Families who camp with a small child need somewhere to seat them at the camping table. We want a folding high chair with a cloth seat and back, two arms and a lap belt. One adult carries it from the car with other luggage, opens it without tools, and packs it away as a slim bundle with nothing loose to lose. It stands on grass, sand and hard floors, and gets wet, gritty and sun-baked.

The child must not be able to fold the chair, and one slip by the adult must not fold it either. On soft ground, ordinary 6 mm tent pegs must be able to hold the front feet down against tipping backward.

We make camping furniture. We have tube, sheet and wire working, welding, plastics moulding, cutting and sewing rooms, and assembly lines, with outside suppliers for castings, extrusions, coatings, foam, textiles and catalogue hardware.

| Need | Target or limit |
|---|---|
| Yearly volume | 20,000 |
| Load on the seat | 500 N, no piece yielding |
| Adult leaning on the middle of one arm | 250 N |
| Seat height, unloaded | 450 to 550 mm |
| Arm tops above the unloaded seat | 100 to 160 mm |
| Clear width between the arms | at least 320 mm |
| Top of the back above the seat | at least 350 mm |
| Floor space, open | at most 500 x 500 mm |
| Folded bundle, cloth tucked in | at most 150 x 200 x 1000 mm |
| Mass | at most 3 kg |
| Releases before it can fold | two, separate, at most 35 N each |
| Pegging | 6 mm peg at each front foot |
| Belt width | at least 20 mm |

**Design reasoning**

## What a sagging seat does to a folding frame

The 500 N on the seat puts 125 N down on each corner. The cloth sags, so it also pulls the corners inward: at a slope of 22.6° the pull is 125 / tan 22.6° = 300 N. I design for that pair.

The arm carries 250 N at the middle of a 368 mm span, which bends it with 250 x 368 / 4 = 23 N m.

## A bundle that is slim both ways

The folded limit of 150 x 200 mm settles the layout. The chair has to shrink in width and in depth, and stay in one piece.

| Choice | Taken | Alternative | Why the alternative loses |
|---|---|---|---|
| Frame | Four upright legs, a scissor X on every side | Xs in front and behind only | The depth never folds; even a 300 mm deep seat exceeds 200 mm |
| Lock | Arms that latch onto the front legs | Two sprung pins in the sliders | The arms must come off the front legs to fold anyway, so the pins are extra parts |
| Front guide | Long sleeve on a short leg | Slider body alone, 42 mm long | Folded, only 14 mm of leg would be left in it |
| Braces | 1.5 mm wall in front and behind, 0.7 mm at the sides | 1.5 mm all round | Adds about 0.5 kg |
| | | 0.7 mm all round | About 430 MPa in a steel that yields at 450 |

Each X runs from a fixed bracket at one leg's foot to a slider high on the next leg. Neighbouring Xs share sliders, so all four sides move together.

## Setting the scissors

Leg centres are 400 mm apart both ways. That leaves 360 mm between the seams of the arm covers. Over the rear heels and the peg eyes the chair stands on 453 x 494 mm. The heels reach 50 mm behind the feet, against tipping. Two ribs on each keep the PP under 15 MPa when chair and a 15 kg child rest on the heels alone.

The end rivets sit 28 mm from each leg's axis, at heights of 41 and 469 mm. Each brace therefore measures √(344² + 428²) = 549 mm between end rivets and leans 38.8° from upright. Folding ends when the seat collars meet, with the legs 80 mm apart. The sliders have then risen 549 x (cos 2.5° − cos 38.8°) = 121 mm.

I estimate 39 N m at the centre rivet of a front or rear brace. A 14 x 1.5 mm tube has a net section modulus of 162 mm³ there, so it sees about 240 MPa. The side braces take an estimated 17 N m on 90 mm³, or about 190 MPa. Both are cold-drawn S355-class tube (E355 +C, yield 450 MPa).

## Getting a slider past the end of its leg

The front legs stop at 590 mm, under the arms. Folded, the front sliders' rivets reach 589.6 mm, level with the leg's top. A nylon sleeve 247 mm long runs through each front slider and keeps 219 mm of leg inside it. Everything at the leg's top must therefore pass a 20.6 mm bore: the latch stud's flange is 20 mm across, and its pin is riveted flush. The rear posts run on upward, so a 42 mm bush is enough there.

## Arms that hold the chair open

The weight alone can't be trusted to hold the frame open. Ignoring friction, 500 N on the sliders balances an inward pull of only 500 x tan 38.8° / 2 = 201 N a corner, and the cloth can pull with 300. The remaining 100 N or so goes along each arm, from post to front leg. One latched arm fixes its side's X and, through the shared sliders, the other three. Both must be freed before the chair folds.

The elbow drops over a domed stud in the front leg. Its roof rests on the dome, and a sprung catch hooks 2.2 mm under the head. The spring is squeezed 4 mm at about 5.3 N/mm. I estimate 18 N on the trigger to start it and 27 N to free the arm.

The freed arm lifts, swings round the post and hangs behind it. Two knuckles turn above and below a ring pinned to the post. The arm is 20 x 1 mm aluminium tube: 23 N m / 270 mm³ = 85 MPa.

The tube's tail ends 7 mm from the post, which falls in the finger-trap range of EN 14988. A filler on the post would block the collar in folding, so a plug in the tail fills the gap. Its nose stands 4.3 mm from the post, and below the nose the gap is only 5 mm deep. The nose is 10 mm high, and so swings past the hinge's lower knuckle with 0.5 mm to spare.

## Hanging the cloth

Two 25 mm straps run under the seat, front and rear. Each end loops through a slot in a steel collar on its slider. The collar's tab lies across the slider's saddle and keys onto a tongue on the collar's inner ear, which resists twisting. Collar, strap and cloth stack up to a seat height of 501 mm. The back band has a pocket over each post, whose top is at 905 mm, and a cap lies on the post plugs.

## Materials and processes at 20,000 a year

| Pieces | Material | Process, and what it asks |
|---|---|---|
| Legs, arm tubes | Aluminium 6061-T6 | Saw, drill in a jig, anodise; square ends |
| Braces | Cold-drawn steel, S355 class | Saw, drill, powder coat; three holes in one plane |
| Brackets, sliders, studs, elbows, hinges | PA6-GF30 | Injection mould; draft, even walls, forks open along the pull |
| Guide sleeves and bushes | PA6 | Saw extruded tube, cross-drill; the slider is moulded over them |
| Feet, tail plugs | PP | Injection mould; drafted cup and heel ribs |
| Catches, hinge rings | Acetal | Injection mould |
| Collars | S600MC strip, 2 mm | Stamp, form, tumble, zinc plate; one thickness |
| Peg rings | Spring steel wire, 3 mm | Bend in one plane, zinc plate, bake |
| Catch springs | Stainless 304 | Coil |
| Stud pins | Aluminium 5052 wire | Cut, rivet into countersinks |
| Seat, lower back | Coated polyester | Die-cut, sew; flat patterns |
| Back band, top binding, arm covers | Coated polyester | Laser-cut, sew; the cut fuses open edges |
| Arm pads | Foam | Cut from extruded tube |

Rivets, screws, washers, spring pins, post plugs, webbing, binding tape, buckle and belt adjuster are bought.

## Order of assembly

1. Put the ring on each front foot, then bracket and leg into each foot, and drive the screw. Slide the sliders down the legs.
2. Rivet the braces into four Xs, then rivet these into the forks.
3. Fit studs, stud pins and post plugs.
4. Sew the cover complete on the bench, with the loose collars in its straps.
5. Lower collars, hinges and back pockets down the legs. Rivet the collars and drive the hinge pins.
6. Build each arm, with the tail plug last, press it onto its stud and rivet it to its hinge, through the plug.

## Check against the brief

| Target | Verdict |
|---|---|
| 500 N, no yielding | Collars and braces met by estimate: 365 MPa at the corners of the collar slots, and 480 with the child on the front edge. S355 strip would yield at 355, so the collars are S600MC, which yields at 600. Braces are estimated at 284 of 450 MPa if the feet slip, and at 284 x 480 / 365 = 373 if the child is on the front edge too. The nylon forks and saddles, softer when wet or hot, and the seams have still to be worked out. Load-test samples |
| 250 N on an arm | Tube met, 85 of 240 MPa; elbow, stud and hinge to be tested |
| Seat height, 450 to 550 mm | Met, 501 mm |
| Arm tops, 100 to 160 mm | Met, about 130 mm above the seat |
| Clear width, from 320 mm | Met, 360 mm |
| Back, from 350 mm | Met, 407 mm above the seat |
| Floor space, up to 500 x 500 mm | Met, 453 x 494 mm |
| Folded bundle, up to 150 x 200 x 1000 mm | Met, 133 x 174 x 909 mm with the cloth tucked in |
| Mass, up to 3 kg | Missed: about 3.3 kg. I aimed at 2.8 kg, but braces and legs alone weigh 2.1 kg, and I put strength first. The front and rear braces must go to a 0.8 mm wall in quenched and tempered 25CrMo4, at 373 x 162 / 101 = 598 of 700 MPa. That would save 0.45 kg and leave 0.14 kg for the second buttons and a strap. Whether so thin a wall dents at its rivets, or where the slack straps are pushed aside in folding, has to be worked out and load-tested first |
| Two releases, 35 N | Two: met, and after one slip the other arm still locks the frame. Force to be tested, estimated at 27 N. That a child can't free both isn't shown without the second buttons |
| 6 mm peg | Met, the eye is 9 mm inside. The right-hand eye lies partly under its bracket's fork, so the ring has to be turned outward before a peg goes in upright. Its hold has to be pull-tested |
| Belt, from 20 mm | Met, 25 mm |
| No tools, nothing loose | Met: hands work the catches, and arms, belt and peg rings stay on |
| Grass, sand, hard floors | Feet 43 mm across; how far they sink is to be tested |
| Wet, grit, sun | Not shown: the braces are bare steel inside, and grit can enter the sleeves. Test for rust, jamming and ageing |
| 20,000 a year | Processes suit it; not costed |

The chair has these weak spots. The first must be tested and the second and last must go before release:

- Unpegged, with a 15 kg child, I estimate that the chair tips backward at about 20° or at a 47 N push on the back. Without the heels it would be 16° or 37 N. Stability has to be tested to EN 14988.
- The latch misses the 50 N or two-action lock that EN 14988 asks of household high chairs. Each catch needs a second button, held while the trigger is squeezed. Where the button, its spring and its stop can go has to be worked out, since catch and spring already fill the elbow's pocket, and the grip has to be tried by hand.
- The cover comes off only after four rivets and two pins are removed.
- Nothing clips the stowed arms or holds the bundle shut. A strap for both isn't in the model yet.

Still to be drawn into the model that follows:

- Holding up release: the second buttons, the lighter braces and the strap.

design.py (build123d, millimetres) builds the pieces and their assembly, and ends with product, the parts list, where each made piece names the folder of its shop programs. Part 1 of 2:

FILE: design.py
"""Folding camping high chair: four legs tied by four scissor braces, a cloth seat and two latching arms."""

from math import acos, asin, cos, degrees, hypot, radians, sin, tan

from build123d import *


RATING = 500  # newtons: a child of 50 kg, who pulls each seat corner down with 125 and inward with up to 300

# Frame
SPAN = 400  # between leg axes, in width and in depth
TUBE_D, TUBE_WALL, ARM_WALL = 20, 1.2, 1  # legs and arms
LEG_TOP, POST_TOP = 590, 905
BRACE_D, BRACE_WALL, SIDE_BRACE_WALL = 14, 1.5, 0.7  # that pull bends front and rear braces with 39 Nm (243 MPa), the side ones with 17
BRACE_END = 8  # tube beyond an end rivet
BRACE_SHIFT = BRACE_D / 2 + 0.6  # of each brace from the plane of its two legs
PIN_LOW, PIN_HIGH, PIN_OUT = 41, 469, 28  # end rivets: heights, and distance from the leg's axis
PIN_SPAN = SPAN - 2 * PIN_OUT
PIN_MID = (PIN_LOW + PIN_HIGH) / 2
BRACE_PITCH = hypot(PIN_SPAN, PIN_HIGH - PIN_LOW)
BRACE_LEAN = degrees(asin(PIN_SPAN / BRACE_PITCH))
RIVET_D, COLLAR_RIVET_D, CATCH_RIVET_D = 5, 4, 3
PLAY = 0.2  # of a rivet in its hole
DRAFT, RING_DRAFT = 0.6, 1  # of walls, and of cores and short rings

# Foot brackets and sliders; heights count from the rivets, toward the braces
HUB_D = 29
FORK_W, FORK_GAP, FORK_REACH = 21, BRACE_D + 0.6, 36
FORK_BACK, FORK_LIP, FORK_WEB = 14, 8, 3
BRACKET_BORE, BRACKET_TOP = 20.2, 13
SLIDER_SKIRT = 14
SLEEVE_D, SLEEVE_WALL, SLEEVE_BOTTOM = 25, 2.2, 250
SLEEVE_KEY_D = 4  # a cross hole, which the slider's melt fills
SADDLE_WALL = 2.6

# Feet
FOOT_D, FOOT_H, FOOT_CUP_D, FOOT_FLANGE, FOOT_FLOOR = 43, 23, 34, 3.5, 3
HEEL, HEEL_W, HEEL_T, HEEL_TOP, HEEL_RIB = 50, 34, 4, 21, 3  # behind the rear feet, against tipping backward
SCREW_Z, SCREW_HOLE, SCREW_PILOT = 14, 3.7, 2.8
SPIGOT_TOP = 20  # stands in the leg, so that the screw has 7 of thread in bracket, leg and spigot
RING_WIRE, RING_R, RING_WRAP, EYE_R, EYE_WRAP = 3, 20, 338, 6, 290
RING_SPRING = 10  # the free hoop is bent so many degrees further, and grips the foot by 1.2
EYE_TURNS = (215, 50)  # how the two rings lie on their feet

# Seat collars
COLLAR_T, COLLAR_TOP, COLLAR_H, COLLAR_BEND = 2, 499, 11, 2
COLLAR_FOOT = PIN_HIGH + FORK_BACK + 0.5  # the ears clear the forks, so that the tab seats on the saddle
EAR_FROM, EAR_TO, EAR_R, TAB_R, RELIEF = 1, 29, 3, 3, 5
TAB_FROM, TAB_TO, TAB_REACH = 3, 40, 30
TONGUE_W = 6  # the inner ear bears the tab and keys into it, so that the seat's pull can't twist it
TAB_MID, COLLAR_RIVET_Z = (TAB_FROM + TAB_TO) / 2, COLLAR_FOOT + 6
LEG_NOTCH = [(-11, TAB_FROM), (-6, 11.5), (6, 11.5), (11, TAB_FROM)]
SLOT_W, SLOT_L, SLOT_OUT = 3, 26, 22.5  # for 25 mm webbing
SLIDER_NECK = COLLAR_TOP - COLLAR_T - PIN_HIGH
FOLD = BRACE_LEAN - degrees(asin((TAB_TO - PIN_OUT) * 2 / BRACE_PITCH))  # until front and rear collars meet

# Arms; the latch's heights count from the top of the front leg
ARM_Z, ARM_W = 615, 27
ARM_RISE = ARM_Z - LEG_TOP
HINGE_D, HINGE_BORE, HINGE_LOW = 28, 20.4, 5.5
HINGE_OUT, CHEEK_END, CHEEK_ROOT = 32, 10, 15
KNUCKLE_H, HINGE_RING_H, HINGE_PIN_D, HINGE_PIN_L = 4, 8, 3, 26
HINGE_H = 2 * KNUCKLE_H + HINGE_RING_H + PLAY
HINGE_PIN_Z = HINGE_LOW + HINGE_H / 2
ELBOW_D, ELBOW_BORE, ELBOW_RIM, ELBOW_TOP = 28, 20.6, -2, 38.5
ELBOW_RING_D, ELBOW_RING_TOP = 30, 8
HOUSING_W, POCKET_W, POCKET_END, POCKET_RAMP, HOOK_SLOT = 25, 19, 32, 2.5, 5
ARM_SEAT, ARM_RIVET_Y, ELBOW_END = 36, 50, 62
ARM_TAIL = 15  # beyond the hinge rivet, so that no finger gets between tube and hinge
ARM_L = SPAN - HINGE_OUT + ARM_TAIL - ARM_SEAT
ARM_HOLES = (ARM_RIVET_Y - ARM_SEAT, ARM_L - ARM_TAIL)
TAIL_SHANK, TAIL_NOSE, TAIL_WALL = 21, 10, 2  # the plug's length in the tube, the height of its nose, its wall
STUD_FLANGE, STUD_NECK_D, STUD_HEAD_D, STUD_HEAD, STUD_TOP = 3, 10, 15, 24, 34
LEAD_IN = 0.6  # under the stud's flange and in the elbow's mouth, so that sleeve and elbow pass the leg's top
STUD_SHANK, STUD_PIN_D, STUD_PIN_HOLE, STUD_PIN_SINK, STUD_PIN_Z = 18, 4, 4.1, 5.2, -10
CATCH_Y, CATCH_Z, CATCH_W, CATCH_TOP, CATCH_TAIL = 18, 3, 18.4, 26, -20
HOOK_W, ROCKER_W, ROCKER_T, TRIGGER_W, WING_T, GUARD_L = 3.6, 18, 3.5, 28, 2.5, 12
TRIGGER_GAP = 6  # to the leg: too narrow for a child's finger
CATCH_SWING, PEG_D, PEG_L = 9, 5, 10.8  # the peg guides the spring and ends the swing
SPRING_D, SPRING_WIRE, SPRING_COILS, SPRING_Z, SPRING_FREE = 7.5, 1, 6, 21, 18  # the trigger starts at 18 N and frees the arm at 27
SPRING_L = POCKET_END - CATCH_Y
PAD_D, PAD_L, PAD_FROM, SEAM_TURN = 32, 282, 64, 55
PAD_GRIP, COVER_GRIP = 1, 0.3  # the foam's squeeze on its tube and in its cover
PAD_WALL = (PAD_D - TUBE_D + PAD_GRIP) / 2
ARM_UP, ARM_DOWN, ARM_CLEAR = 90.5, -86, 15
SWIVEL_IN, SWIVEL_STOWED, SWIVEL_OUT = -55, 180, 265

# Cover. A band's course is a list of folds: (straight length, angle, radius at the middle of the cloth)
CLOTH, TAPE, WEBBING, WEBBING_W, BINDING_W = 0.5, 0.5, 1, 25, 11  # coated 600-denier cloth
LAP, STITCH_GAP, HEM_W = 15, 0.05, 12
HEM_R, WEBBING_R = 1.5 * CLOTH, 1.5 * WEBBING
STRAP_T, STRAP_Y, STRAP_LAP, STRAP_RETURN = 1.5, SPAN / 2 - TAB_MID, 40, 10
SEAT_Z = COLLAR_TOP + STRAP_T + CLOTH  # its upper face
SEAT_HALF, SEAT_DEPTH = 187, 2 * (STRAP_Y + HEM_W) + WEBBING_W + 1
BAND_LOW, SEAM_X, POCKET_ANGLE, POCKET_BEND = 708, 151, 40, 3
PLUG_HEAD, CAP_HALF = 3, 214
BACK_LEAN = 7
BACK_EDGE = [(SEAT_HALF, 0), (179, 34), (162, 68), (150, 100), (142, 136), (136, 172), (141, 219)]  # half width, height
BELT_X, BELT_HEIGHT, BELT_DIP, BELT_OVER, BELT_SEWN = 177, 52, 42, 25, 21
BELT_TWIST_R, BELT_LOOP_R = 6.5, 2.8
BELT_LONG, BELT_SHORT, ADJUSTER_AT = 160, 46, 36  # along the seat
BELT_Z, BELT_LIFTS = SEAT_Z + 3, (82, 25)

BUCKLE_W, BUCKLE_H, BUCKLE_WALL, BUCKLE_BAR, BUCKLE_SLOT = 31, 8, 1.4, 3.2, 3.5
SOCKET_L, PLUG_L, PRONG_L, BUCKLE_MOUTH = 31, 18, 21.5, 6

UP = (Align.CENTER, Align.CENTER, Align.MIN)
DOWN = (Align.CENTER, Align.CENTER, Align.MAX)


def course(folds):
    """The middle line of a band or wire, which starts along x."""
    at, way = Vector(), Vector(1, 0)
    with BuildLine() as line:
        for length, angle, radius in folds:
            if length:
                at = Line(at, at + way * length) @ 1
            if angle:
                arc = JernArc(at, way, radius, angle)
                at, way = arc @ 1, arc % 1
    return line.wire()


def step_over(height, angle, radius):
    """The straight length between two opposite folds that shifts a band by height."""
    return (height - 2 * radius * (1 - cos(radians(angle)))) / sin(radians(angle))


def band(plane, width, ahead, behind=(), thickness=CLOTH):
    """Cloth folded along its course, ahead of and behind the plane's origin."""
    with BuildPart() as cloth:
        with BuildSketch(plane):
            trace(course(ahead), thickness)
            if behind:
                trace(course(behind).mirror(Plane.YZ), thickness)
        extrude(amount=width / 2, both=True)
    return cloth.part


def flap(panel, start, end, folds):
    """Cloth folded under, along the edge of a flat panel that lies to the left of it."""
    a, b = panel.from_local_coords(start), panel.from_local_coords(end)
    return band(Plane((a + b) / 2, x_dir=(b - a).cross(panel.z_dir), z_dir=a - b), (b - a).length, folds)


def tube(d, wall, length):
    with BuildPart() as stock:
        with BuildSketch():
            Circle(d / 2)
            Circle(d / 2 - wall, mode=Mode.SUBTRACT)
        extrude(amount=length)
    return stock.part


def cross_pin(d, at, length=60):
    """The room of a hole along x."""
    return Solid.make_cylinder(d / 2, length, Plane(Vector(at) - (length / 2, 0, 0), z_dir=(1, 0, 0)))


HEM = [(0, -180, HEM_R), (HEM_W, 0, 0)]
BINDING_FOLDS = [(BINDING_W, -180, (CLOTH + TAPE) / 2), (BINDING_W - STRAP_T, 0, 0)]
SEAT_PLANE, SEAT_HEM_HALF = Plane.XY.offset(SEAT_Z - CLOTH / 2), SEAT_HALF - BINDING_W - CLOTH
SEAT_HEMS = [[(side * x, -side * SEAT_DEPTH / 2) for x in (-SEAT_HEM_HALF, SEAT_HEM_HALF)] for side in (1, -1)]

# A strap runs taut under the seat from collar to collar, turns round the bar of each slot and is lapped back on itself
STRAP_PLANE = Plane.XZ.shift_origin((0, 0, COLLAR_TOP + STRAP_T / 2))
STRAP_FOLDS = [(SPAN / 2 - SLOT_OUT - SLOT_W / 2, -180, (COLLAR_T + STRAP_T) / 2), (TAB_REACH - SLOT_OUT, -STRAP_RETURN, STRAP_T),
               (step_over(COLLAR_T - STITCH_GAP, STRAP_RETURN, STRAP_T), STRAP_RETURN, STRAP_T), (STRAP_LAP, 0, 0)]

# Each end of the back band runs behind its post, round it, and back to a seam whose allowance is turned in
POCKET_R = (TUBE_D + CLOTH) / 2 + STITCH_GAP
POCKET_FROM = SEAM_X - (HEM_R * (1 + cos(radians(POCKET_ANGLE))) + CLOTH + STITCH_GAP) / sin(radians(POCKET_ANGLE))
POCKET_TO, POCKET_EASE = POCKET_FROM + 2 * POCKET_R / tan(radians(POCKET_ANGLE)), POCKET_BEND * tan(radians(POCKET_ANGLE / 2))
BAND_FOLDS = [(POCKET_FROM - POCKET_EASE, POCKET_ANGLE, POCKET_BEND), (step_over(2 * POCKET_R, POCKET_ANGLE, POCKET_BEND), -POCKET_ANGLE, POCKET_BEND),
              (SPAN / 2 - POCKET_TO - POCKET_EASE, -180, POCKET_R), (SPAN / 2 - SEAM_X, POCKET_ANGLE - 180, HEM_R), (LAP, 0, 0)]
CAP_Z = POST_TOP + PLUG_HEAD
BAND_Y, BAND_H, BAND_HEM_HALF = SPAN / 2 - POCKET_R, CAP_Z - CLOTH - BAND_LOW, BAND_FOLDS[0][0] - CLOTH
BAND_PLANE = Plane((0, BAND_Y, BAND_LOW + BAND_H / 2))

# The top binding lies on both plugs, and its skirts are sewn to the band in front and behind
CAP_SET = HEM_R - CLOTH - STITCH_GAP
CAP_PLANE = Plane((0, BAND_Y + CAP_SET, CAP_Z + CLOTH / 2))
CAP_DEPTH, CAP_NECK = 2 * (POCKET_R - CAP_SET), POCKET_FROM + (CLOTH + CAP_SET * (1 + 1 / cos(radians(POCKET_ANGLE)))) / tan(radians(POCKET_ANGLE))
CAP_SIDE = [(CAP_HALF, 0), (CAP_HALF, CAP_DEPTH), (CAP_NECK + (CAP_DEPTH - CLOTH) / tan(radians(POCKET_ANGLE)), CAP_DEPTH), (CAP_NECK, CLOTH)]
CAP_TOP = [Vector(x, y) for x, y in CAP_SIDE] + [Vector(-x, y) for x, y in reversed(CAP_SIDE)]
CAP_NOTCHES = [1, 1, 1, 6, 6, 1, 1, 1]  # how far the skirts keep from each corner
CAP_SKIRTS = [(CAP_TOP[k - 1] + way * CAP_NOTCHES[k - 1], corner - way * CAP_NOTCHES[k])
              for k, corner in enumerate(CAP_TOP) for way in [(corner - CAP_TOP[k - 1]).normalized()]]
SKIRT = [(0, -90, HEM_R), (BINDING_W, 0, 0)]

# The lower back leans from the seat to the band, where its bound top edge is sewn onto the hem
BAND_HEM = [(0, BACK_LEAN - 180, HEM_R), (HEM_W, 0, 0)]
BACK_HEM = [(0, -90 - BACK_LEAN, HEM_R), (LAP, 0, 0)]
BACK_UP = Vector(0, sin(radians(BACK_LEAN)), cos(radians(BACK_LEAN)))
BACK_Z = SEAT_Z + CLOTH / 2 + HEM_R * (1 + BACK_UP.Y)
BACK_FOOT = Vector(0, BAND_Y + HEM_R + (HEM_R + CLOTH + TAPE - (BAND_LOW - BACK_Z) * BACK_UP.Y) / BACK_UP.Z, BACK_Z)
BACK_PLANE = Plane(BACK_FOOT, x_dir=BACK_UP, z_dir=(1, 0, 0))
BACK_FACE = Plane(BACK_FOOT, x_dir=(1, 0, 0), z_dir=BACK_PLANE.y_dir)

COVER_R, COVER_LIP_R = (PAD_D - COVER_GRIP + CLOTH) / 2, 2
COVER_LIP = degrees(acos((COVER_LIP_R + (CLOTH + STITCH_GAP) / 2) / (COVER_R + COVER_LIP_R)))
COVER_FOLDS = [(6, -COVER_LIP, COVER_LIP_R), (0, 180 + 2 * COVER_LIP, COVER_R), (0, -COVER_LIP, COVER_LIP_R), (6, 0, 0)]
COVER_PLANE = Plane(((CLOTH + STITCH_GAP) / 2, -COVER_FOLDS[0][0] - (COVER_R + COVER_LIP_R) * sin(radians(COVER_LIP)), PAD_L / 2), x_dir=(0, 1, 0), z_dir=(0, 0, 1))

# A belt half turns round the back's edge, runs down in front of it, twists onto the seat and loops through the buckle
BELT_OFF = 2 * WEBBING_R - TAPE - (CLOTH + WEBBING) / 2  # of its front run from the lower back
BELT_TURN = BACK_FACE.from_local_coords((-BELT_X, BELT_HEIGHT, BELT_OFF))
BELT_WAY = Vector(cos(radians(BELT_DIP)), 0, 0) - BACK_UP * sin(radians(BELT_DIP))
BELT_RUN = (BELT_Z + BELT_TWIST_R * (1 - BACK_UP.Y) - BELT_TURN.Z) / BELT_WAY.Z
TWIST_FROM = BELT_TURN + BELT_WAY * BELT_RUN
TWIST_CENTRE = TWIST_FROM + BACK_FACE.z_dir * BELT_TWIST_R
TWIST_ANGLE = 90 - BACK_LEAN
TWIST_TRAVEL = BELT_TWIST_R * radians(TWIST_ANGLE) / tan(radians(BELT_DIP))
TWIST_TO = TWIST_CENTRE + (TWIST_TRAVEL, 0, -BELT_TWIST_R)
BELT_TURN_FOLDS = [(0, -180, WEBBING_R), (BELT_OVER, -14, 5), (step_over(TAPE, 14, 5), 14, 5), (BELT_SEWN, 0, 0)]  # sewn through binding and cloth
BELT_BACK_PLANE = Plane(BELT_TURN, x_dir=BELT_WAY, z_dir=BELT_WAY.cross(BACK_FACE.z_dir))
BELT_SEAT_PLANE = Plane(TWIST_TO, x_dir=(1, 0, 0), z_dir=(0, -1, 0)).rotated((0, 0, -BELT_DIP))
BELT_DROP = 2 * BELT_LOOP_R - WEBBING - STITCH_GAP
BELT_BOW = [(6, -14, 20), (18, 28, 80)]
BELT_BOW_FALL = (BELT_DROP - (course(BELT_BOW) @ 1).Y - 20 * (1 - cos(radians(14)))) / sin(radians(14))
LONG_BELT_FOLDS = [(BELT_LONG, 180, BELT_LOOP_R), *BELT_BOW, (BELT_BOW_FALL, -14, 20), (18, -180, 1.5), (18, 14, 20), (36, 0, 0)]  # the fastened belt sets from 370 to 550
SHORT_BELT_FOLDS = [(BELT_SHORT, 180, BELT_LOOP_R), (4, 35, 3), (step_over(BELT_DROP, 35, 3), -35, 3), (LAP, 0, 0)]
RING_FOLDS = [(0, RING_WRAP, RING_R), (0, -EYE_WRAP, EYE_R)]
RING_PLANE = Plane.XY.shift_origin((RING_R, 0, 0)).rotated((0, 0, 90))


def leg(top, pin_room, pin_z):
    with BuildPart() as upright:
        add(tube(TUBE_D, TUBE_WALL, top - FOOT_FLOOR))
        with PolarLocations(0, 2, angular_range=180):  # a pilot hole for the foot screw, left or right
            add(cross_pin(SCREW_PILOT, (-TUBE_D / 2, 0, SCREW_Z - FOOT_FLOOR), 6), mode=Mode.SUBTRACT)
        with Locations((0, 0, pin_z - FOOT_FLOOR)):
            add(pin_room, mode=Mode.SUBTRACT)
    return upright.part


def countersunk(d):
    """A pin or its hole across a leg, with a 90 degree cone in each wall."""
    wall, rim = TUBE_D / 2, STUD_PIN_SINK / 2
    with BuildPart() as pin:
        with BuildSketch():
            Polygon((0, 0), (wall, 0), (wall, rim), (wall - rim + d / 2, d / 2), (0, d / 2), align=None)
            mirror(about=Plane.YZ)
        revolve(axis=Axis.X)
    return pin.part


def make_front_leg():
    return leg(LEG_TOP, countersunk(STUD_PIN_HOLE), LEG_TOP + STUD_PIN_Z)


def make_rear_leg():
    return leg(POST_TOP, cross_pin(HINGE_PIN_D, (0, 0, 0)), ARM_Z + HINGE_PIN_Z)


def make_stud_pin():
    """Riveted into both walls of the leg, and flush, since the slider runs over it."""
    with BuildPart() as pin:
        add(countersunk(STUD_PIN_D))
        Cylinder(TUBE_D / 2 - 0.05, TUBE_D, mode=Mode.INTERSECT)
    return pin.part


def drilled_tube(wall):
    with BuildPart() as brace:
        with Locations((0, 0, -BRACE_PITCH / 2 - BRACE_END)):
            add(tube(BRACE_D, wall, BRACE_PITCH + 2 * BRACE_END))
        with BuildSketch(Plane.XZ):
            with GridLocations(0, BRACE_PITCH / 2, 1, 3):
                Circle((RIVET_D + PLAY) / 2)
        extrude(amount=BRACE_D, both=True, mode=Mode.SUBTRACT)
    return brace.part


def make_brace():
    return drilled_tube(BRACE_WALL)


def make_side_brace():
    return drilled_tube(SIDE_BRACE_WALL)


def forked_hub(below, above, neck=None):
    """A hub with two forks a quarter turn apart: one takes an outer brace, the other an inner one."""
    parting = Plane.XY.offset(-FORK_BACK)
    far, near = -BRACE_SHIFT - FORK_W / 2, -BRACE_SHIFT + FORK_W / 2
    wall = (FORK_W - FORK_GAP) / 2
    with BuildPart() as hub:
        for turn in (0, 90):
            with BuildSketch(parting.rotated((0, 0, turn))) as fork:
                Polygon((0, near), (0, 0.5 - HUB_D / 2), (14, far), (FORK_REACH, far), (FORK_REACH, near), align=None)
                fillet(fork.vertices().group_by(Axis.X)[-1], 1)
            extrude(amount=FORK_BACK + FORK_LIP, taper=DRAFT)
        for turn in (0, 90):
            with BuildSketch(parting.offset(FORK_WEB).rotated((0, 0, turn))):
                Polygon((6, near - wall), (6, far + wall + 2.3), (14, far + wall), (40, far + wall), (40, near - wall), align=None)
            gap = extrude(amount=FORK_BACK + FORK_LIP, taper=-DRAFT, mode=Mode.PRIVATE)
            add(gap.fillet(1.2, gap.edges().group_by(Axis.Z)[0]), mode=Mode.SUBTRACT)
        for length, outline in ((FORK_BACK + above, None), (FORK_BACK - below, neck)):
            with BuildSketch(parting):
                add(outline) if outline else Circle(HUB_D / 2)
            extrude(amount=length, taper=DRAFT)
        add(fork_pins(), mode=Mode.SUBTRACT)
    return hub.part


def fork_pins():
    pin = cross_pin(RIVET_D + PLAY, (BRACE_SHIFT, PIN_OUT, 0), FORK_W + 2)
    return [pin, pin.rotate(Axis.Z, -90)]


def make_foot_bracket():
    with BuildPart() as bracket:
        add(forked_hub(PIN_LOW - FOOT_FLOOR, BRACKET_TOP))
        for length in (FORK_BACK + BRACKET_TOP, FORK_BACK - PIN_LOW + FOOT_FLOOR):
            with BuildSketch(Plane.XY.offset(-FORK_BACK)):
                Circle(BRACKET_BORE / 2)
            extrude(amount=length, taper=-DRAFT, mode=Mode.SUBTRACT)
        add(cross_pin(SCREW_PILOT, (-HUB_D / 2, 0, SCREW_Z - PIN_LOW), 12), mode=Mode.SUBTRACT)
    return bracket.part

def lining(below):
    """A nylon tube that runs on the leg, right through the slider that is moulded over it."""
    with BuildPart() as sleeve:
        with Locations((0, 0, -SLIDER_NECK)):
            add(tube(SLEEVE_D, SLEEVE_WALL, SLIDER_NECK + below))
        add(cross_pin(SLEEVE_KEY_D, (0, 0, 0)), mode=Mode.SUBTRACT)
    return sleeve.part


def make_guide_sleeve():
    """An insert in the slider's mould, since a moulded bore of this length would need 4 of draft."""
    return lining(PIN_HIGH - SLEEVE_BOTTOM)


def make_guide_bush():
    """The insert of a rear slider."""
    return lining(SLIDER_SKIRT)

def slider(turn):
    """Its neck runs on behind the leg as a cored saddle, which the collar lies on and is riveted through."""
    with BuildSketch() as neck:
        Circle(HUB_D / 2)
        Rectangle(FORK_REACH, HUB_D, align=(Align.MIN, Align.CENTER))
        fillet(neck.vertices().group_by(Axis.X)[-1], SADDLE_WALL)
    with BuildPart() as body:
        add(forked_hub(SLIDER_NECK, SLIDER_SKIRT, neck.sketch.rotate(Axis.Z, turn)))
        chamfer(body.faces().sort_by(Axis.Z)[0].outer_wire().edges(), 1)
        with BuildSketch(Plane.XY.offset(-FORK_BACK).rotated((0, 0, turn))) as cores:
            Rectangle(FORK_REACH - SADDLE_WALL, HUB_D - 2 * SADDLE_WALL, align=(Align.MIN, Align.CENTER))
            Circle(SLEEVE_D / 2 + SADDLE_WALL, mode=Mode.SUBTRACT)
            with Locations((TAB_MID, 0)):  # a rib in line with the rivet takes its grip
                Rectangle(SADDLE_WALL, HUB_D, mode=Mode.SUBTRACT)
            fillet(cores.vertices(), 1)
        extrude(amount=FORK_BACK - SLIDER_NECK, taper=-RING_DRAFT, mode=Mode.SUBTRACT)
        Cylinder(SLEEVE_D / 2 - SLEEVE_WALL, 3 * SLIDER_NECK, mode=Mode.SUBTRACT)
        add(make_guide_sleeve(), mode=Mode.SUBTRACT)
        add(cross_pin(COLLAR_RIVET_D + PLAY, (0, TAB_MID, PIN_HIGH - COLLAR_RIVET_Z)).rotate(Axis.Z, turn - 90), mode=Mode.SUBTRACT)
    return body.part


def make_left_slider():
    return slider(0)


def make_right_slider():
    return slider(90)


def foot_screw_room():
    spigot = TUBE_D / 2 - TUBE_WALL - PLAY
    return [cross_pin(SCREW_HOLE, (-FOOT_CUP_D / 2, 0, SCREW_Z), 12), cross_pin(SCREW_PILOT, (-spigot, 0, SCREW_Z), 10)]


def make_foot():
    cup, bore, seat = FOOT_CUP_D / 2, HUB_D / 2, RING_R - RING_WIRE / 2 + 0.04
    spigot = TUBE_D / 2 - TUBE_WALL - PLAY
    with BuildPart() as foot:
        with BuildSketch(Plane.XZ) as half:
            Polygon((0, 0), (FOOT_D / 2, 0), (FOOT_D / 2 - 0.1, FOOT_FLANGE), (seat, FOOT_FLANGE), (seat, FOOT_FLANGE + 2.5), (cup + 0.05, 10), (cup - 0.1, FOOT_H),
                    (bore + PLAY, FOOT_H), (bore - 0.05, FOOT_FLOOR), (spigot, FOOT_FLOOR), (spigot - 0.3, SPIGOT_TOP),
                    (spigot - 2.7, SPIGOT_TOP), (spigot - 3, FOOT_FLOOR), (0, FOOT_FLOOR), align=None)
            fillet(half.vertices().filter_by_position(Axis.Y, FOOT_FLANGE, FOOT_FLANGE), 1)
        revolve()
        add(foot_screw_room(), mode=Mode.SUBTRACT)
    return foot.part


def make_rear_foot():
    """A foot with a heel. It has a screw hole for either side; on the left the screw goes in between the heel's ribs."""
    reach = FOOT_D / 2 + HEEL
    with BuildPart() as foot:
        with BuildSketch():
            with Locations((0, -reach / 2)):
                RectangleRounded(HEEL_W, reach, 6)
        extrude(amount=HEEL_T, taper=DRAFT)
        with BuildSketch():
            with Locations(*[(side * (HEEL_W / 2 - 5), -reach / 2) for side in (-1, 1)]):
                Rectangle(HEEL_RIB, reach - 4)
        extrude(amount=HEEL_TOP, taper=DRAFT)
        with BuildSketch(Plane.YZ):  # the ribs fall toward the heel's end
            Polygon((-reach, HEEL_T + 1), (-FOOT_CUP_D / 2, HEEL_TOP), (-reach, 2 * HEEL_TOP), align=None)
        extrude(amount=HEEL_W, both=True, mode=Mode.SUBTRACT)
        Cylinder(FOOT_CUP_D / 2 - 1, 3 * FOOT_H, mode=Mode.SUBTRACT)
        add(make_foot())
        add([room.rotate(Axis.Z, 90) for room in foot_screw_room()], mode=Mode.SUBTRACT)
    return foot.part


def make_peg_ring():
    with BuildPart() as ring:
        path = RING_PLANE * course(RING_FOLDS)
        with BuildSketch(Plane(path @ 0, z_dir=path % 0)):
            Circle(RING_WIRE / 2)
        sweep(path=path)
    return ring.part


def make_left_collar():
    """A strip round the slider's neck. Its outer side is folded across saddle and inner ear, and ends in the tab that the seat hangs on."""
    inner, outer, low = HUB_D / 2, HUB_D / 2 + COLLAR_T, COLLAR_FOOT - COLLAR_TOP
    knee = COLLAR_BEND + COLLAR_T
    with BuildPart() as collar:
        with BuildSketch():
            Circle(outer)
            Circle(inner, mode=Mode.SUBTRACT)
            split(bisect_by=Plane.XZ, keep=Keep.TOP)
        extrude(amount=-COLLAR_H)
        with BuildSketch(Plane.YZ.offset(inner)) as ear:
            Polygon((EAR_FROM, -COLLAR_T), (EAR_FROM, 0), (0, 0), (0, -COLLAR_H), (EAR_FROM, low), (EAR_TO, low), (EAR_TO, -COLLAR_T), align=None)
            fillet(ear.vertices().group_by(Axis.X)[-1], EAR_R)
            with Locations((TAB_MID, -COLLAR_T / 2)):
                Rectangle(TONGUE_W, COLLAR_T)
        extrude(amount=COLLAR_T)
        with BuildSketch(Plane.YZ.offset(-outer)):
            Polygon((TAB_FROM, -knee), (TAB_FROM, -RELIEF), (EAR_FROM, -RELIEF), (EAR_FROM, 0), (0, 0), (0, -COLLAR_H),
                    (EAR_FROM, low), (EAR_TO, low), (TAB_TO, -COLLAR_H), (TAB_TO, -knee), align=None)
        extrude(amount=COLLAR_T)
        with BuildSketch(Plane.XZ.offset(-TAB_FROM)):
            with BuildLine():
                JernArc((COLLAR_T / 2 - outer, -knee), (0, 1), COLLAR_BEND + COLLAR_T / 2, -90)
            trace(line_width=COLLAR_T)
        extrude(amount=TAB_FROM - TAB_TO)
        with BuildSketch() as tab:
            Polygon((knee - outer, TAB_FROM), *LEG_NOTCH, (TAB_REACH, TAB_FROM), (TAB_REACH, TAB_TO), (knee - outer, TAB_TO), align=None)
            fillet(tab.vertices().group_by(Axis.X)[-1], TAB_R)
            with Locations((SLOT_OUT, TAB_MID)):
                RectangleRounded(SLOT_W, SLOT_L, 1, mode=Mode.SUBTRACT)
            with Locations(((inner + outer) / 2, TAB_MID)):
                Rectangle(COLLAR_T + 3 * PLAY, TONGUE_W + PLAY, mode=Mode.SUBTRACT)
        extrude(amount=-COLLAR_T)
        add(cross_pin(COLLAR_RIVET_D + PLAY, (0, TAB_MID, COLLAR_RIVET_Z - COLLAR_TOP)), mode=Mode.SUBTRACT)
    return collar.part


def make_right_collar():
    return make_left_collar().mirror(Plane.YZ)


def stud_hollow():
    """Keeps the stud's walls even."""
    with BuildPart() as hollow:
        with BuildSketch(Plane.XZ):
            Polygon((0, -STUD_SHANK), (5.8, -STUD_SHANK), (5.6, -1), (2.3, STUD_FLANGE + 2), (2, STUD_TOP - 4), (0, STUD_TOP - 4), align=None)
        revolve()
    return hollow.part


def make_latch_stud():
    """Its dome pushes the catch aside, and the cone on its flange centres the elbow."""
    neck, head, shank = STUD_NECK_D / 2, STUD_HEAD_D / 2, TUBE_D / 2 - TUBE_WALL - PLAY
    with BuildPart() as stud:
        with BuildSketch(Plane.XZ):
            with BuildLine():
                Polyline((0, STUD_TOP), (0, -STUD_SHANK), (shank - 0.8, -STUD_SHANK), (shank, 2 - STUD_SHANK), (shank, 0),
                         (TUBE_D / 2 - LEAD_IN, 0), (TUBE_D / 2, LEAD_IN), (TUBE_D / 2, STUD_FLANGE),
                         (neck, STUD_FLANGE + TUBE_D / 2 - neck), (neck, STUD_HEAD - 1.5), (head, STUD_HEAD), (head, STUD_TOP - head))
                TangentArc((head, STUD_TOP - head), (0, STUD_TOP), tangent=(0, 1))
            make_face()
        revolve()
        add([stud_hollow(), cross_pin(STUD_PIN_HOLE, (0, 0, STUD_PIN_Z))], mode=Mode.SUBTRACT)
    return stud.part


def elbow_room():
    """Socket and catch pocket, both open below."""
    rim = Plane.XY.offset(ELBOW_RIM)
    with BuildPart() as room:
        with BuildSketch(Plane.XZ):
            half = POCKET_W / 2
            with BuildLine():
                Polyline((-half, ARM_RISE), (-half - 0.3, ELBOW_RIM), (half + 0.3, ELBOW_RIM), (half, ARM_RISE))
                SagittaArc((-half, ARM_RISE), (half, ARM_RISE), half - 0.2)
            make_face()
        extrude(amount=-ARM_SEAT)
        with BuildSketch(Plane.YZ):  # a ramp in the back wall squeezes the spring as the catch goes in
            Polygon((POCKET_END + POCKET_RAMP, ELBOW_RIM), (ARM_SEAT, ELBOW_RIM), (ARM_SEAT, SPRING_Z + 16),
                    (POCKET_END - 0.2, SPRING_Z + 16), (POCKET_END + 0.1, SPRING_Z - 8), align=None)
        extrude(amount=POCKET_W, both=True, mode=Mode.SUBTRACT)
        with BuildSketch(rim):
            Circle(ELBOW_D / 2 - 0.5)
        extrude(amount=ELBOW_TOP, taper=-DRAFT, mode=Mode.SUBTRACT)
        with BuildSketch(rim):
            with Locations((0, ELBOW_D / 2)):
                Rectangle(HOOK_SLOT + 0.6, ELBOW_D / 2)
        extrude(amount=CATCH_TOP + 3 - ELBOW_RIM, taper=DRAFT)
        with BuildSketch(rim):
            Circle(ELBOW_BORE / 2)
        extrude(amount=STUD_TOP - ELBOW_RIM, taper=DRAFT)
        fillet(room.edges().filter_by(GeomType.CIRCLE).filter_by_position(Axis.Z, STUD_TOP - 0.01, STUD_TOP + 0.01), 3)
        with Locations(rim):
            Cone(ELBOW_BORE / 2 + LEAD_IN, ELBOW_BORE / 2 - LEAD_IN, 2 * LEAD_IN, align=UP)
    return room.part


def arm_socket():
    with BuildPart() as socket:
        with BuildSketch(Plane.XZ.offset(-ARM_SEAT)):
            with Locations((0, ARM_RISE)):
                Circle(BRACKET_BORE / 2)
        extrude(amount=ARM_SEAT - ELBOW_END, taper=-DRAFT)
    return socket.part


def make_elbow():
    body, ring = ELBOW_D / 2, ELBOW_RING_D / 2
    with BuildPart() as elbow:
        with BuildSketch(Plane.XZ) as half:
            Polygon((0, ELBOW_RIM), (body, ELBOW_RIM), (ring, ELBOW_RIM + 2), (ring, ELBOW_RING_TOP - 1), (body, ELBOW_RING_TOP),
                    (body, ELBOW_TOP - 0.5), (0, ELBOW_TOP + 0.3), align=None)
            fillet(half.vertices().sort_by(Axis.Y)[-2], 6)
        revolve()
        with BuildSketch(Plane.XZ):
            with Locations((0, ARM_RISE)):
                Circle(ARM_W / 2)
        extrude(amount=-ELBOW_END)
        with BuildSketch(Plane.XY.offset(ELBOW_RIM)) as housing:
            side = HOUSING_W / 2
            Polygon((-side, 0), (side, 0), (side, ARM_SEAT), (0, ARM_SEAT + 0.3), (-side, ARM_SEAT), align=None)
            fillet(housing.vertices().group_by(Axis.Y)[1], 3)
        extrude(amount=ARM_RISE - ELBOW_RIM)
        add([elbow_room(), arm_socket()], mode=Mode.SUBTRACT)
        add([cross_pin(CATCH_RIVET_D + PLAY, (0, CATCH_Y, CATCH_Z)), cross_pin(RIVET_D + PLAY, (0, ARM_RIVET_Y, ARM_RISE))], mode=Mode.SUBTRACT)
    return elbow.part


def make_catch():
    """A rocker: the hook above its rivet lies under the stud's head, and the trigger below straddles the leg."""
    parting = Plane.XZ.offset(-CATCH_Y)
    tip, wall = STUD_NECK_D / 2 + 0.3, TRIGGER_W / 2 - WING_T / 2
    shoulder = ELBOW_RIM - 4
    with BuildPart() as catch:
        add(cross_pin(7, (0, CATCH_Y, CATCH_Z), CATCH_W))
        with BuildSketch(parting):
            with Locations((0, (CATCH_Z + CATCH_TOP) / 2)):
                RectangleRounded(ROCKER_W, CATCH_TOP - CATCH_Z, 1)
        extrude(amount=ROCKER_T, taper=DRAFT)
        with BuildSketch(Plane.YZ):  # the hook's top is square to the line from the rivet, so a pull cannot open it
            Polygon((tip, STUD_HEAD - 1.7), (tip, STUD_HEAD - 3), (10, 16.5), (16, 16), (16, CATCH_TOP - 0.5), (10.5, STUD_HEAD + 1.3), align=None)
        hook = extrude(amount=HOOK_W, both=True, mode=Mode.PRIVATE)
        with BuildSketch(parting):
            Rectangle(HOOK_W, 3 * CATCH_TOP)
        add(hook & extrude(amount=CATCH_Y, taper=DRAFT, mode=Mode.PRIVATE))
        with BuildSketch(parting) as trigger:
            Polygon((0, CATCH_Z), (0, CATCH_TAIL), (TRIGGER_W / 2, CATCH_TAIL), (TRIGGER_W / 2, shoulder), (ROCKER_W / 2, shoulder), (ROCKER_W / 2, CATCH_Z), align=None)
            mirror(about=Plane.YZ)
        extrude(amount=-ROCKER_T, taper=DRAFT)
        with BuildSketch(parting):  # keeps a child's finger out of the pocket
            with Locations((0, ELBOW_RIM)):
                Rectangle(ROCKER_W - 2, 2)
        extrude(amount=-GUARD_L, taper=DRAFT)
        with BuildSketch(parting):
            with Locations(*[(side * wall, (shoulder + CATCH_TAIL) / 2) for side in (-1, 1)]):
                Rectangle(WING_T, shoulder - CATCH_TAIL)
            with Locations((0, CATCH_TAIL + WING_T / 2)):  # a floor between the wings follows the leg
                Rectangle(TRIGGER_W, WING_T)
        extrude(amount=12, taper=DRAFT)
        with Locations((0, TRIGGER_GAP - 1, shoulder)):
            Cylinder(TUBE_D / 2 + 1, -CATCH_TAIL, align=DOWN, mode=Mode.SUBTRACT)
        with BuildSketch(parting):
            with Locations((0, SPRING_Z)):
                Circle(PEG_D / 2)
        extrude(amount=-PEG_L, taper=1)
        add(cross_pin(CATCH_RIVET_D + PLAY, (0, CATCH_Y, CATCH_Z)), mode=Mode.SUBTRACT)
    return catch.part


def hinge_slot():
    """Room for the hinge ring, open to the rear."""
    nose = HINGE_D / 2 + PLAY
    with BuildPart() as slot:
        with BuildSketch(Plane.XZ.offset(nose)):
            with Locations((0, HINGE_PIN_Z)):
                Rectangle(HINGE_D + 4, HINGE_RING_H + PLAY)
        extrude(amount=-2 * HINGE_D, taper=-DRAFT)
        with BuildSketch():
            Circle(nose)
            with Locations((0, -8)):
                Rectangle(2 * HINGE_D, 2 * HINGE_D, align=(Align.CENTER, Align.MIN))
        extrude(amount=2 * HINGE_PIN_Z, mode=Mode.INTERSECT)
    return slot.part


def make_arm_hinge():
    """Two knuckles turn on the post, above and below the hinge ring. There is no stop for the long arm to lever on."""
    parting, cheek, end = Plane.XY.offset(HINGE_PIN_Z), (ARM_W - HINGE_BORE) / 2, HINGE_OUT + CHEEK_END
    with BuildPart() as hinge:
        for root, height in ((3, HINGE_H / 2), (3, -HINGE_H / 2), (CHEEK_ROOT, -HINGE_PIN_Z - CHEEK_END)):
            with BuildSketch(parting):
                with Locations(*[(side * (ARM_W - cheek) / 2, -(root + end) / 2) for side in (-1, 1)]):
                    Rectangle(cheek, end - root)
            extrude(amount=height, taper=DRAFT)
        across = hinge.edges().filter_by(Axis.X).group_by(Axis.Z)
        fillet(across[0] + across[-1].group_by(Axis.Y)[0], CHEEK_END - 2.5)
        for height in (HINGE_H / 2, -HINGE_H / 2):
            with BuildSketch(parting):
                Circle(HINGE_D / 2)
            extrude(amount=height, taper=RING_DRAFT)
            with BuildSketch(parting):
                Circle(HINGE_BORE / 2)
            extrude(amount=height, taper=-DRAFT, mode=Mode.SUBTRACT)
        add([hinge_slot(), cross_pin(RIVET_D + PLAY, (0, -HINGE_OUT, 0))], mode=Mode.SUBTRACT)
    return hinge.part


def make_hinge_ring():
    """Pinned through the post; its faces carry the hinge both ways."""
    with BuildPart() as ring:
        with BuildSketch():
            Circle(HINGE_D / 2)
            Circle(BRACKET_BORE / 2, mode=Mode.SUBTRACT)
        extrude(amount=HINGE_RING_H, taper=DRAFT)
        add(cross_pin(HINGE_PIN_D, (0, 0, HINGE_RING_H / 2)), mode=Mode.SUBTRACT)
    return ring.part


def make_arm_tube():
    with BuildPart() as arm:
        add(tube(TUBE_D, ARM_WALL, ARM_L))
        add([cross_pin(RIVET_D + PLAY, (0, 0, z)) for z in ARM_HOLES], mode=Mode.SUBTRACT)
    return arm.part


def make_tail_plug():
    """Sits tight in the arm's rear end, where the hinge rivet holds it. Its nose fills the gap to the post, and is low enough to swing past the hinge's lower knuckle."""
    end, bore = HINGE_OUT - ARM_TAIL, TUBE_D / 2 - ARM_WALL + 0.02  # a press fit
    with BuildPart() as plug:
        with BuildSketch(Plane.XZ.offset(end)):
            Circle(bore)
        extrude(amount=TAIL_SHANK)
        with BuildSketch(Plane.XZ.offset(end)):
            Circle(TUBE_D / 2)
            Rectangle(TUBE_D, TAIL_NOSE, mode=Mode.INTERSECT)
        extrude(amount=-end)
        Cylinder(HINGE_D / 2 + 0.3, TUBE_D, mode=Mode.SUBTRACT)  # the arm is lowered past the hinge's knuckles
        with BuildSketch(Plane.XZ.offset(end + TAIL_SHANK)):
            Circle(bore - TAIL_WALL)
        extrude(amount=TAIL_WALL - TAIL_SHANK, taper=DRAFT, mode=Mode.SUBTRACT)
        add(cross_pin(RIVET_D + PLAY, (0, -HINGE_OUT, 0)), mode=Mode.SUBTRACT)
    return plug.part


def make_arm_pad():
    return tube(PAD_D, PAD_WALL, PAD_L)


def make_arm_cover():
    return band(COVER_PLANE, PAD_L, COVER_FOLDS)


def make_seat():
    with BuildPart() as seat:
        with BuildSketch(SEAT_PLANE):
            Rectangle(2 * SEAT_HALF, SEAT_DEPTH)
        extrude(amount=CLOTH / 2, both=True)
        add([flap(SEAT_PLANE, start, end, HEM) for start, end in SEAT_HEMS])
    return seat.part


def make_seat_binding():
    return band(Plane.XZ, SEAT_DEPTH, BINDING_FOLDS, thickness=TAPE)


def make_strap():
    return band(STRAP_PLANE, WEBBING_W, STRAP_FOLDS, STRAP_FOLDS, STRAP_T)


def make_back_band():
    """The hem ends at the pockets, whose edges the laser has fused."""
    with BuildPart() as back:
        add(band(BAND_PLANE, BAND_H, BAND_FOLDS, BAND_FOLDS))
        add(flap(Plane.XZ.offset(-BAND_Y), (-BAND_HEM_HALF, BAND_LOW), (BAND_HEM_HALF, BAND_LOW), BAND_HEM))
    return back.part


def make_top_binding():
    with BuildPart() as binding:
        with BuildSketch(CAP_PLANE):
            Polygon(*CAP_TOP, align=None)
        extrude(amount=CLOTH / 2, both=True)
        add([flap(CAP_PLANE, start, end, SKIRT) for start, end in CAP_SKIRTS])
    return binding.part


def back_panel(inset=0):
    """The lower back above the seat, set in along its side edges and top."""
    side = [(x - inset, y) for x, y in BACK_EDGE[:-1]] + [(BACK_EDGE[-1][0] - inset, BACK_EDGE[-1][1] - inset)]
    with BuildSketch() as panel:
        with BuildLine():
            Spline(*side)
            Polyline(side[-1], (0, side[-1][1]), (0, side[0][1]), side[0])
        make_face()
        mirror(about=Plane.YZ)
    return panel.sketch

def make_lower_back():
    with BuildPart() as back:
        with BuildSketch(BACK_FACE):
            add(back_panel())
        extrude(amount=CLOTH / 2, both=True)
        add(band(BACK_PLANE, 2 * SEAT_HEM_HALF, [(LAP, 0, 0)], BACK_HEM))
    return back.part


def make_back_binding():
    """One tape, folded round the lower back's sides and top."""
    with BuildPart() as binding:
        extrude(back_panel(-TAPE), CLOTH / 2 + TAPE, both=True)
        extrude(back_panel(), CLOTH / 2, both=True, mode=Mode.SUBTRACT)
        extrude(back_panel(BINDING_W), BINDING_W, both=True, mode=Mode.SUBTRACT)
    return binding.part

def belt_half(folds):
    with BuildPart() as belt:
        with BuildSketch(Plane(TWIST_FROM, x_dir=(1, 0, 0), z_dir=-BACK_UP)) as section:
            Rectangle(WEBBING_W / sin(radians(BELT_DIP)), WEBBING)
        turns = TWIST_ANGLE / 360
        helix = Edge.make_helix(TWIST_TRAVEL / turns, TWIST_TRAVEL, BELT_TWIST_R, lefthand=True)
        sweep(path=Plane(TWIST_CENTRE, x_dir=-BACK_FACE.z_dir, z_dir=(1, 0, 0)) * helix, is_frenet=True)
        upper = band(BELT_BACK_PLANE, WEBBING_W, [(BELT_RUN + WEBBING_W, 0, 0)], BELT_TURN_FOLDS, WEBBING)
        add(upper.split(Plane(TWIST_FROM, z_dir=BACK_UP)))
        lower = band(BELT_SEAT_PLANE, WEBBING_W, folds, [(WEBBING_W, 0, 0)], WEBBING)
        add(lower.split(Plane(TWIST_TO, z_dir=(0, -1, 0))))
    return belt.part


def make_long_belt():
    return belt_half(LONG_BELT_FOLDS)


def make_short_belt():
    return belt_half(SHORT_BELT_FOLDS).mirror(Plane.YZ)


def make_buckle_socket():
    deep = PRONG_L + 1
    with BuildPart() as socket:
        with BuildSketch():
            with Locations((-SOCKET_L / 2, 0)):
                RectangleRounded(SOCKET_L, BUCKLE_W, 3)
            with Locations((-13.5, 19), (-13.5, -19)):  # finger bays
                Ellipse(7, 8, mode=Mode.SUBTRACT)
        extrude(amount=BUCKLE_H / 2, both=True)
        with BuildSketch(Plane.XZ):
            Polygon((0, -4), (0, 4), (-15.5, 4), (-SOCKET_L, 1.7), (-SOCKET_L, -1.7), (-15.5, -4), align=None)
        extrude(amount=BUCKLE_W, both=True, mode=Mode.INTERSECT)
        with Locations((-deep / 2, 0)):
            Box(deep, WEBBING_W + 1, BUCKLE_H - 2 * BUCKLE_WALL, mode=Mode.SUBTRACT)
        with Locations((-BUCKLE_MOUTH - 7, 0)):
            Box(14, BUCKLE_W, BUCKLE_H - 2 * BUCKLE_WALL, mode=Mode.SUBTRACT)
        with Locations((BUCKLE_BAR + BUCKLE_SLOT / 2 - SOCKET_L, 0)):
            Box(BUCKLE_SLOT, WEBBING_W + 1, BUCKLE_H, mode=Mode.SUBTRACT)
    return socket.part


def make_buckle_plug():
    with BuildPart() as plug:
        with BuildSketch():
            Polygon((1, 10), (1, 12.8), (-BUCKLE_MOUTH, 12.8), (-BUCKLE_MOUTH, BUCKLE_W / 2), (-14, 14.5), (-PRONG_L, 7.5), (-PRONG_L, 5.3), (-14, 10), align=None)
            mirror(about=Plane.XZ)
            with Locations((-8, 0)):
                Rectangle(18, 3.7)
        extrude(amount=BUCKLE_H / 2 - BUCKLE_WALL - PLAY, both=True)
        with BuildSketch(Plane.XZ):
            Polygon((0, -4), (3.6, -4), (PLUG_L, -1.6), (PLUG_L, 1.6), (3.6, 4), (0, 4), align=None)
        extrude(amount=BUCKLE_W / 2, both=True)
        fillet(plug.edges().group_by(Axis.X)[-1].filter_by(Axis.Z), 3)
        with Locations(*[(PLUG_L + BUCKLE_SLOT / 2 - k * (BUCKLE_BAR + BUCKLE_SLOT), 0) for k in (1, 2)]):
            Box(BUCKLE_SLOT, WEBBING_W + 1, BUCKLE_H, mode=Mode.SUBTRACT)
    return plug.part


def make_belt_adjuster():
    """Both layers of webbing run over its two end bars and under its raised middle bar."""
    with BuildPart() as adjuster:
        with BuildSketch():
            RectangleRounded(20, BUCKLE_W, 2)
        extrude(amount=2 * WEBBING + 2 + STITCH_GAP)
        extrude(adjuster.faces().sort_by(Axis.Z)[0], 2)
        Box(20, WEBBING_W + 1, 2 * WEBBING + STITCH_GAP, align=UP, mode=Mode.SUBTRACT)
        Box(12, WEBBING_W + 1, 2, align=DOWN, mode=Mode.SUBTRACT)
        with GridLocations(12, 0, 2, 1):
            Box(8, WEBBING_W + 1, 5, align=UP, mode=Mode.SUBTRACT)
    return adjuster.part


def make_rivet(d, grip):
    """A semi-tubular rivet as set, along z, with the middle of its grip at the origin."""
    r, end = d / 2, grip / 2
    with BuildPart() as rivet:
        with BuildSketch(Plane.XZ):
            with BuildLine():
                Polyline((0, end + 0.3 * d), (0, 0.6 * d - end), (0.7 * r, 0.4 * d - end), (0.7 * r, -end))
                ThreePointArc((0.7 * r, -end), (1.1 * r, -end - 0.4 * r), (1.5 * r, -end))
                Polyline((1.5 * r, -end), (r, -end), (r, end), (1.8 * r, end), (1.8 * r, end + 0.08 * d))
                TangentArc((0, end + 0.3 * d), (1.8 * r, end + 0.08 * d), tangent=(1, 0))
            make_face()
        revolve()
    return rivet.part


def make_hinge_pin():
    """ISO 8752, as its holes close it."""
    d = HINGE_PIN_D
    with BuildPart() as pin:
        Cylinder(d / 2, HINGE_PIN_L)
        chamfer(pin.edges().filter_by(GeomType.CIRCLE), 0.1 * d)
        Cylinder(0.3 * d, HINGE_PIN_L, mode=Mode.SUBTRACT)
        with Locations((d / 2, 0)):
            Box(d, 0.12 * d, HINGE_PIN_L, mode=Mode.SUBTRACT)
    return pin.part


def make_foot_screw():
    with BuildPart() as screw:
        Cylinder(3.3, 2.9, align=UP)
        fillet(screw.edges().sort_by(Axis.Z)[-1], 1.2)
        Cylinder(1.75, 10.2, align=DOWN)
        with Locations((0, 0, -10.2)):
            Cone(0.35, 1.75, 2.8, align=DOWN)
        with Locations((0, 0, 2.9)), PolarLocations(0, 2, angular_range=180):
            Box(3.6, 0.8, 1.5, align=DOWN, mode=Mode.SUBTRACT)
    return screw.part


def make_post_plug():
    """Its ribs are oversize and bend; they are drawn as the tube squeezes them."""
    bore = TUBE_D / 2 - TUBE_WALL
    with BuildPart() as plug:
        Cylinder(TUBE_D / 2, PLUG_HEAD, align=UP)
        fillet(plug.edges().sort_by(Axis.Z)[-1], 1.2)
        Cylinder(bore - 1.2, 11, align=DOWN)
        with Locations(*[(0, 0, -2.4 * k) for k in range(1, 5)]):
            Cylinder(bore, 0.9, align=UP)
        Cylinder(bore - 2.4, 11, align=DOWN, mode=Mode.SUBTRACT)
    return plug.part


if __name__ == "__main__":
    # Corners 1 to 4: front left, front right, rear right, rear left. Each X runs from its corner along local x to the next.
    corners = [Rot(0, 0, 90 * k) * Pos(-SPAN / 2, -SPAN / 2) for k in range(4)]
    uprights = [Pos(corner.position) for corner in corners]
    fronts, rears = uprights[:2], uprights[:1:-1]  # left, then right
    along_x, along_y = Rot(0, 90, 0), Rot(90, 0, 0)
    flip = Location((0, 0, PIN_HIGH), (1, 1, 0), 180)
    collar_places = [upright * Pos(0, 0, COLLAR_TOP) * Rot(0, 0, 180 * (k > 1)) for k, upright in enumerate(uprights)]
    fork_rivets = [(PIN_OUT, -BRACE_SHIFT, PIN_LOW), (PIN_OUT, BRACE_SHIFT, PIN_HIGH), (SPAN - PIN_OUT, BRACE_SHIFT, PIN_LOW), (SPAN - PIN_OUT, -BRACE_SHIFT, PIN_HIGH)]
    latches = [front * Pos(0, 0, LEG_TOP) for front in fronts]
    arm_line = [front * Pos(0, 0, ARM_Z) * Rot(-90, 0, 0) * Rot(0, 0, 180) for front in fronts]
    belt_left = Pos(TWIST_TO) * Rot(0, 0, -BELT_DIP)
    belt_right = Pos(-TWIST_TO.X, TWIST_TO.Y, TWIST_TO.Z) * Rot(0, 0, 180 + BELT_DIP)
    seat_edge = Pos(SEAT_HALF - BINDING_W, 0, SEAT_Z + TAPE / 2)
    outer, inner = [Pos(SPAN / 2, -side * BRACE_SHIFT, PIN_MID) * Rot(0, side * BRACE_LEAN, 0) for side in (1, -1)]
    cross_grip = 2 * BRACE_SHIFT + BRACE_D + PLAY

    front_leg, rear_leg, brace, side_brace, bracket = make_front_leg(), make_rear_leg(), make_brace(), make_side_brace(), make_foot_bracket()
    left_slider, right_slider, sleeve, bush = make_left_slider(), make_right_slider(), make_guide_sleeve(), make_guide_bush()
    foot, rear_foot, screw, ring, plug = make_foot(), make_rear_foot(), make_foot_screw(), make_peg_ring(), make_post_plug()
    left_collar, right_collar, stud, elbow, catch = make_left_collar(), make_right_collar(), make_latch_stud(), make_elbow(), make_catch()
    hinge, hinge_ring, arm_tube, pad, cover = make_arm_hinge(), make_hinge_ring(), make_arm_tube(), make_arm_pad(), make_arm_cover()
    strap, seat_binding = make_strap(), make_seat_binding()
    fork_rivet, long_rivet = make_rivet(RIVET_D, FORK_W), make_rivet(RIVET_D, cross_grip)
    arm_rivet, collar_rivet = make_rivet(RIVET_D, ARM_W), make_rivet(COLLAR_RIVET_D, HUB_D + 2 * COLLAR_T)
    catch_rivet, spring = make_rivet(CATCH_RIVET_D, HOUSING_W), tube(SPRING_D, SPRING_WIRE, SPRING_L)
    stud_pin, hinge_pin, washer, tail_plug = make_stud_pin(), make_hinge_pin(), tube(10, 2.35, 1), make_tail_plug()

    assembly = Compound(children=[
        *[front * Pos(0, 0, FOOT_FLOOR) * front_leg for front in fronts],  # Front leg
        *[rear * Pos(0, 0, FOOT_FLOOR) * Rot(0, 0, 180) * rear_leg for rear in rears],  # Rear leg
        *[corner * Pos(0, 0, PIN_LOW) * bracket for corner in corners],  # Foot bracket
        *[front * foot for front in corners[:2]],  # Foot
        *[rear * Rot(0, 0, 180) * rear_foot for rear in rears],  # Rear foot
        *[corner * Pos(-FOOT_CUP_D / 2, 0, SCREW_Z) * Rot(0, -90, 0) * screw for corner in corners],  # Foot screw
        *[front * Pos(0, 0, FOOT_FLANGE + RING_WIRE / 2) * Rot(0, 0, turn - RING_WRAP) * ring for front, turn in zip(fronts, EYE_TURNS)],  # Peg ring
        *[corner * flip * left_slider for corner in corners[::2]],  # Left slider
        *[corner * flip * right_slider for corner in corners[1::2]],  # Right slider
        *[corner * flip * sleeve for corner in corners[:2]],  # Guide sleeve
        *[corner * flip * bush for corner in corners[2:]],  # Guide bush
        *[place * left_collar for place in collar_places[::2]],  # Left collar
        *[place * right_collar for place in collar_places[1::2]],  # Right collar
        *[place * Pos(0, TAB_MID, COLLAR_RIVET_Z - COLLAR_TOP) * Rot(0, 90 if k % 2 else -90, 0) * collar_rivet for k, place in enumerate(collar_places)],  # Collar rivet
        *[corner * outer * brace for corner in corners[::2]],  # Outer brace
        *[corner * inner * brace for corner in corners[::2]],  # Inner brace
        *[corner * outer * side_brace for corner in corners[1::2]],  # Outer side brace
        *[corner * inner * side_brace for corner in corners[1::2]],  # Inner side brace
        *[corner * Pos(SPAN / 2, 0.5, PIN_MID) * along_y * washer for corner in corners],  # Spacer washer
        *[corner * Pos(SPAN / 2, 0, PIN_MID) * Rot(-90 if k == 2 else 90, 0, 0) * long_rivet for k, corner in enumerate(corners)],  # Centre rivet
        *[corner * Pos(at) * Rot(-90 if k == 2 else 90, 0, 0) * fork_rivet for k, corner in enumerate(corners) for at in fork_rivets],  # Fork rivet
        *[latch * stud for latch in latches],  # Latch stud
        *[latch * Pos(0, 0, STUD_PIN_Z) * stud_pin for latch in latches],  # Stud pin
        *[rear * Pos(0, 0, ARM_Z) * hinge for rear in rears],  # Arm hinge
        *[rear * Pos(0, 0, ARM_Z + HINGE_PIN_Z - HINGE_RING_H / 2) * hinge_ring for rear in rears],  # Hinge ring
        *[rear * Pos(0, 0, ARM_Z + HINGE_PIN_Z) * along_x * hinge_pin for rear in rears],  # Hinge pin
        *[line * Pos(0, 0, ARM_SEAT) * arm_tube for line in arm_line],  # Arm tube
        *[rear * Pos(0, 0, ARM_Z) * tail_plug for rear in rears],  # Tail plug
        *[line * Pos(0, 0, PAD_FROM) * pad for line in arm_line],  # Arm pad
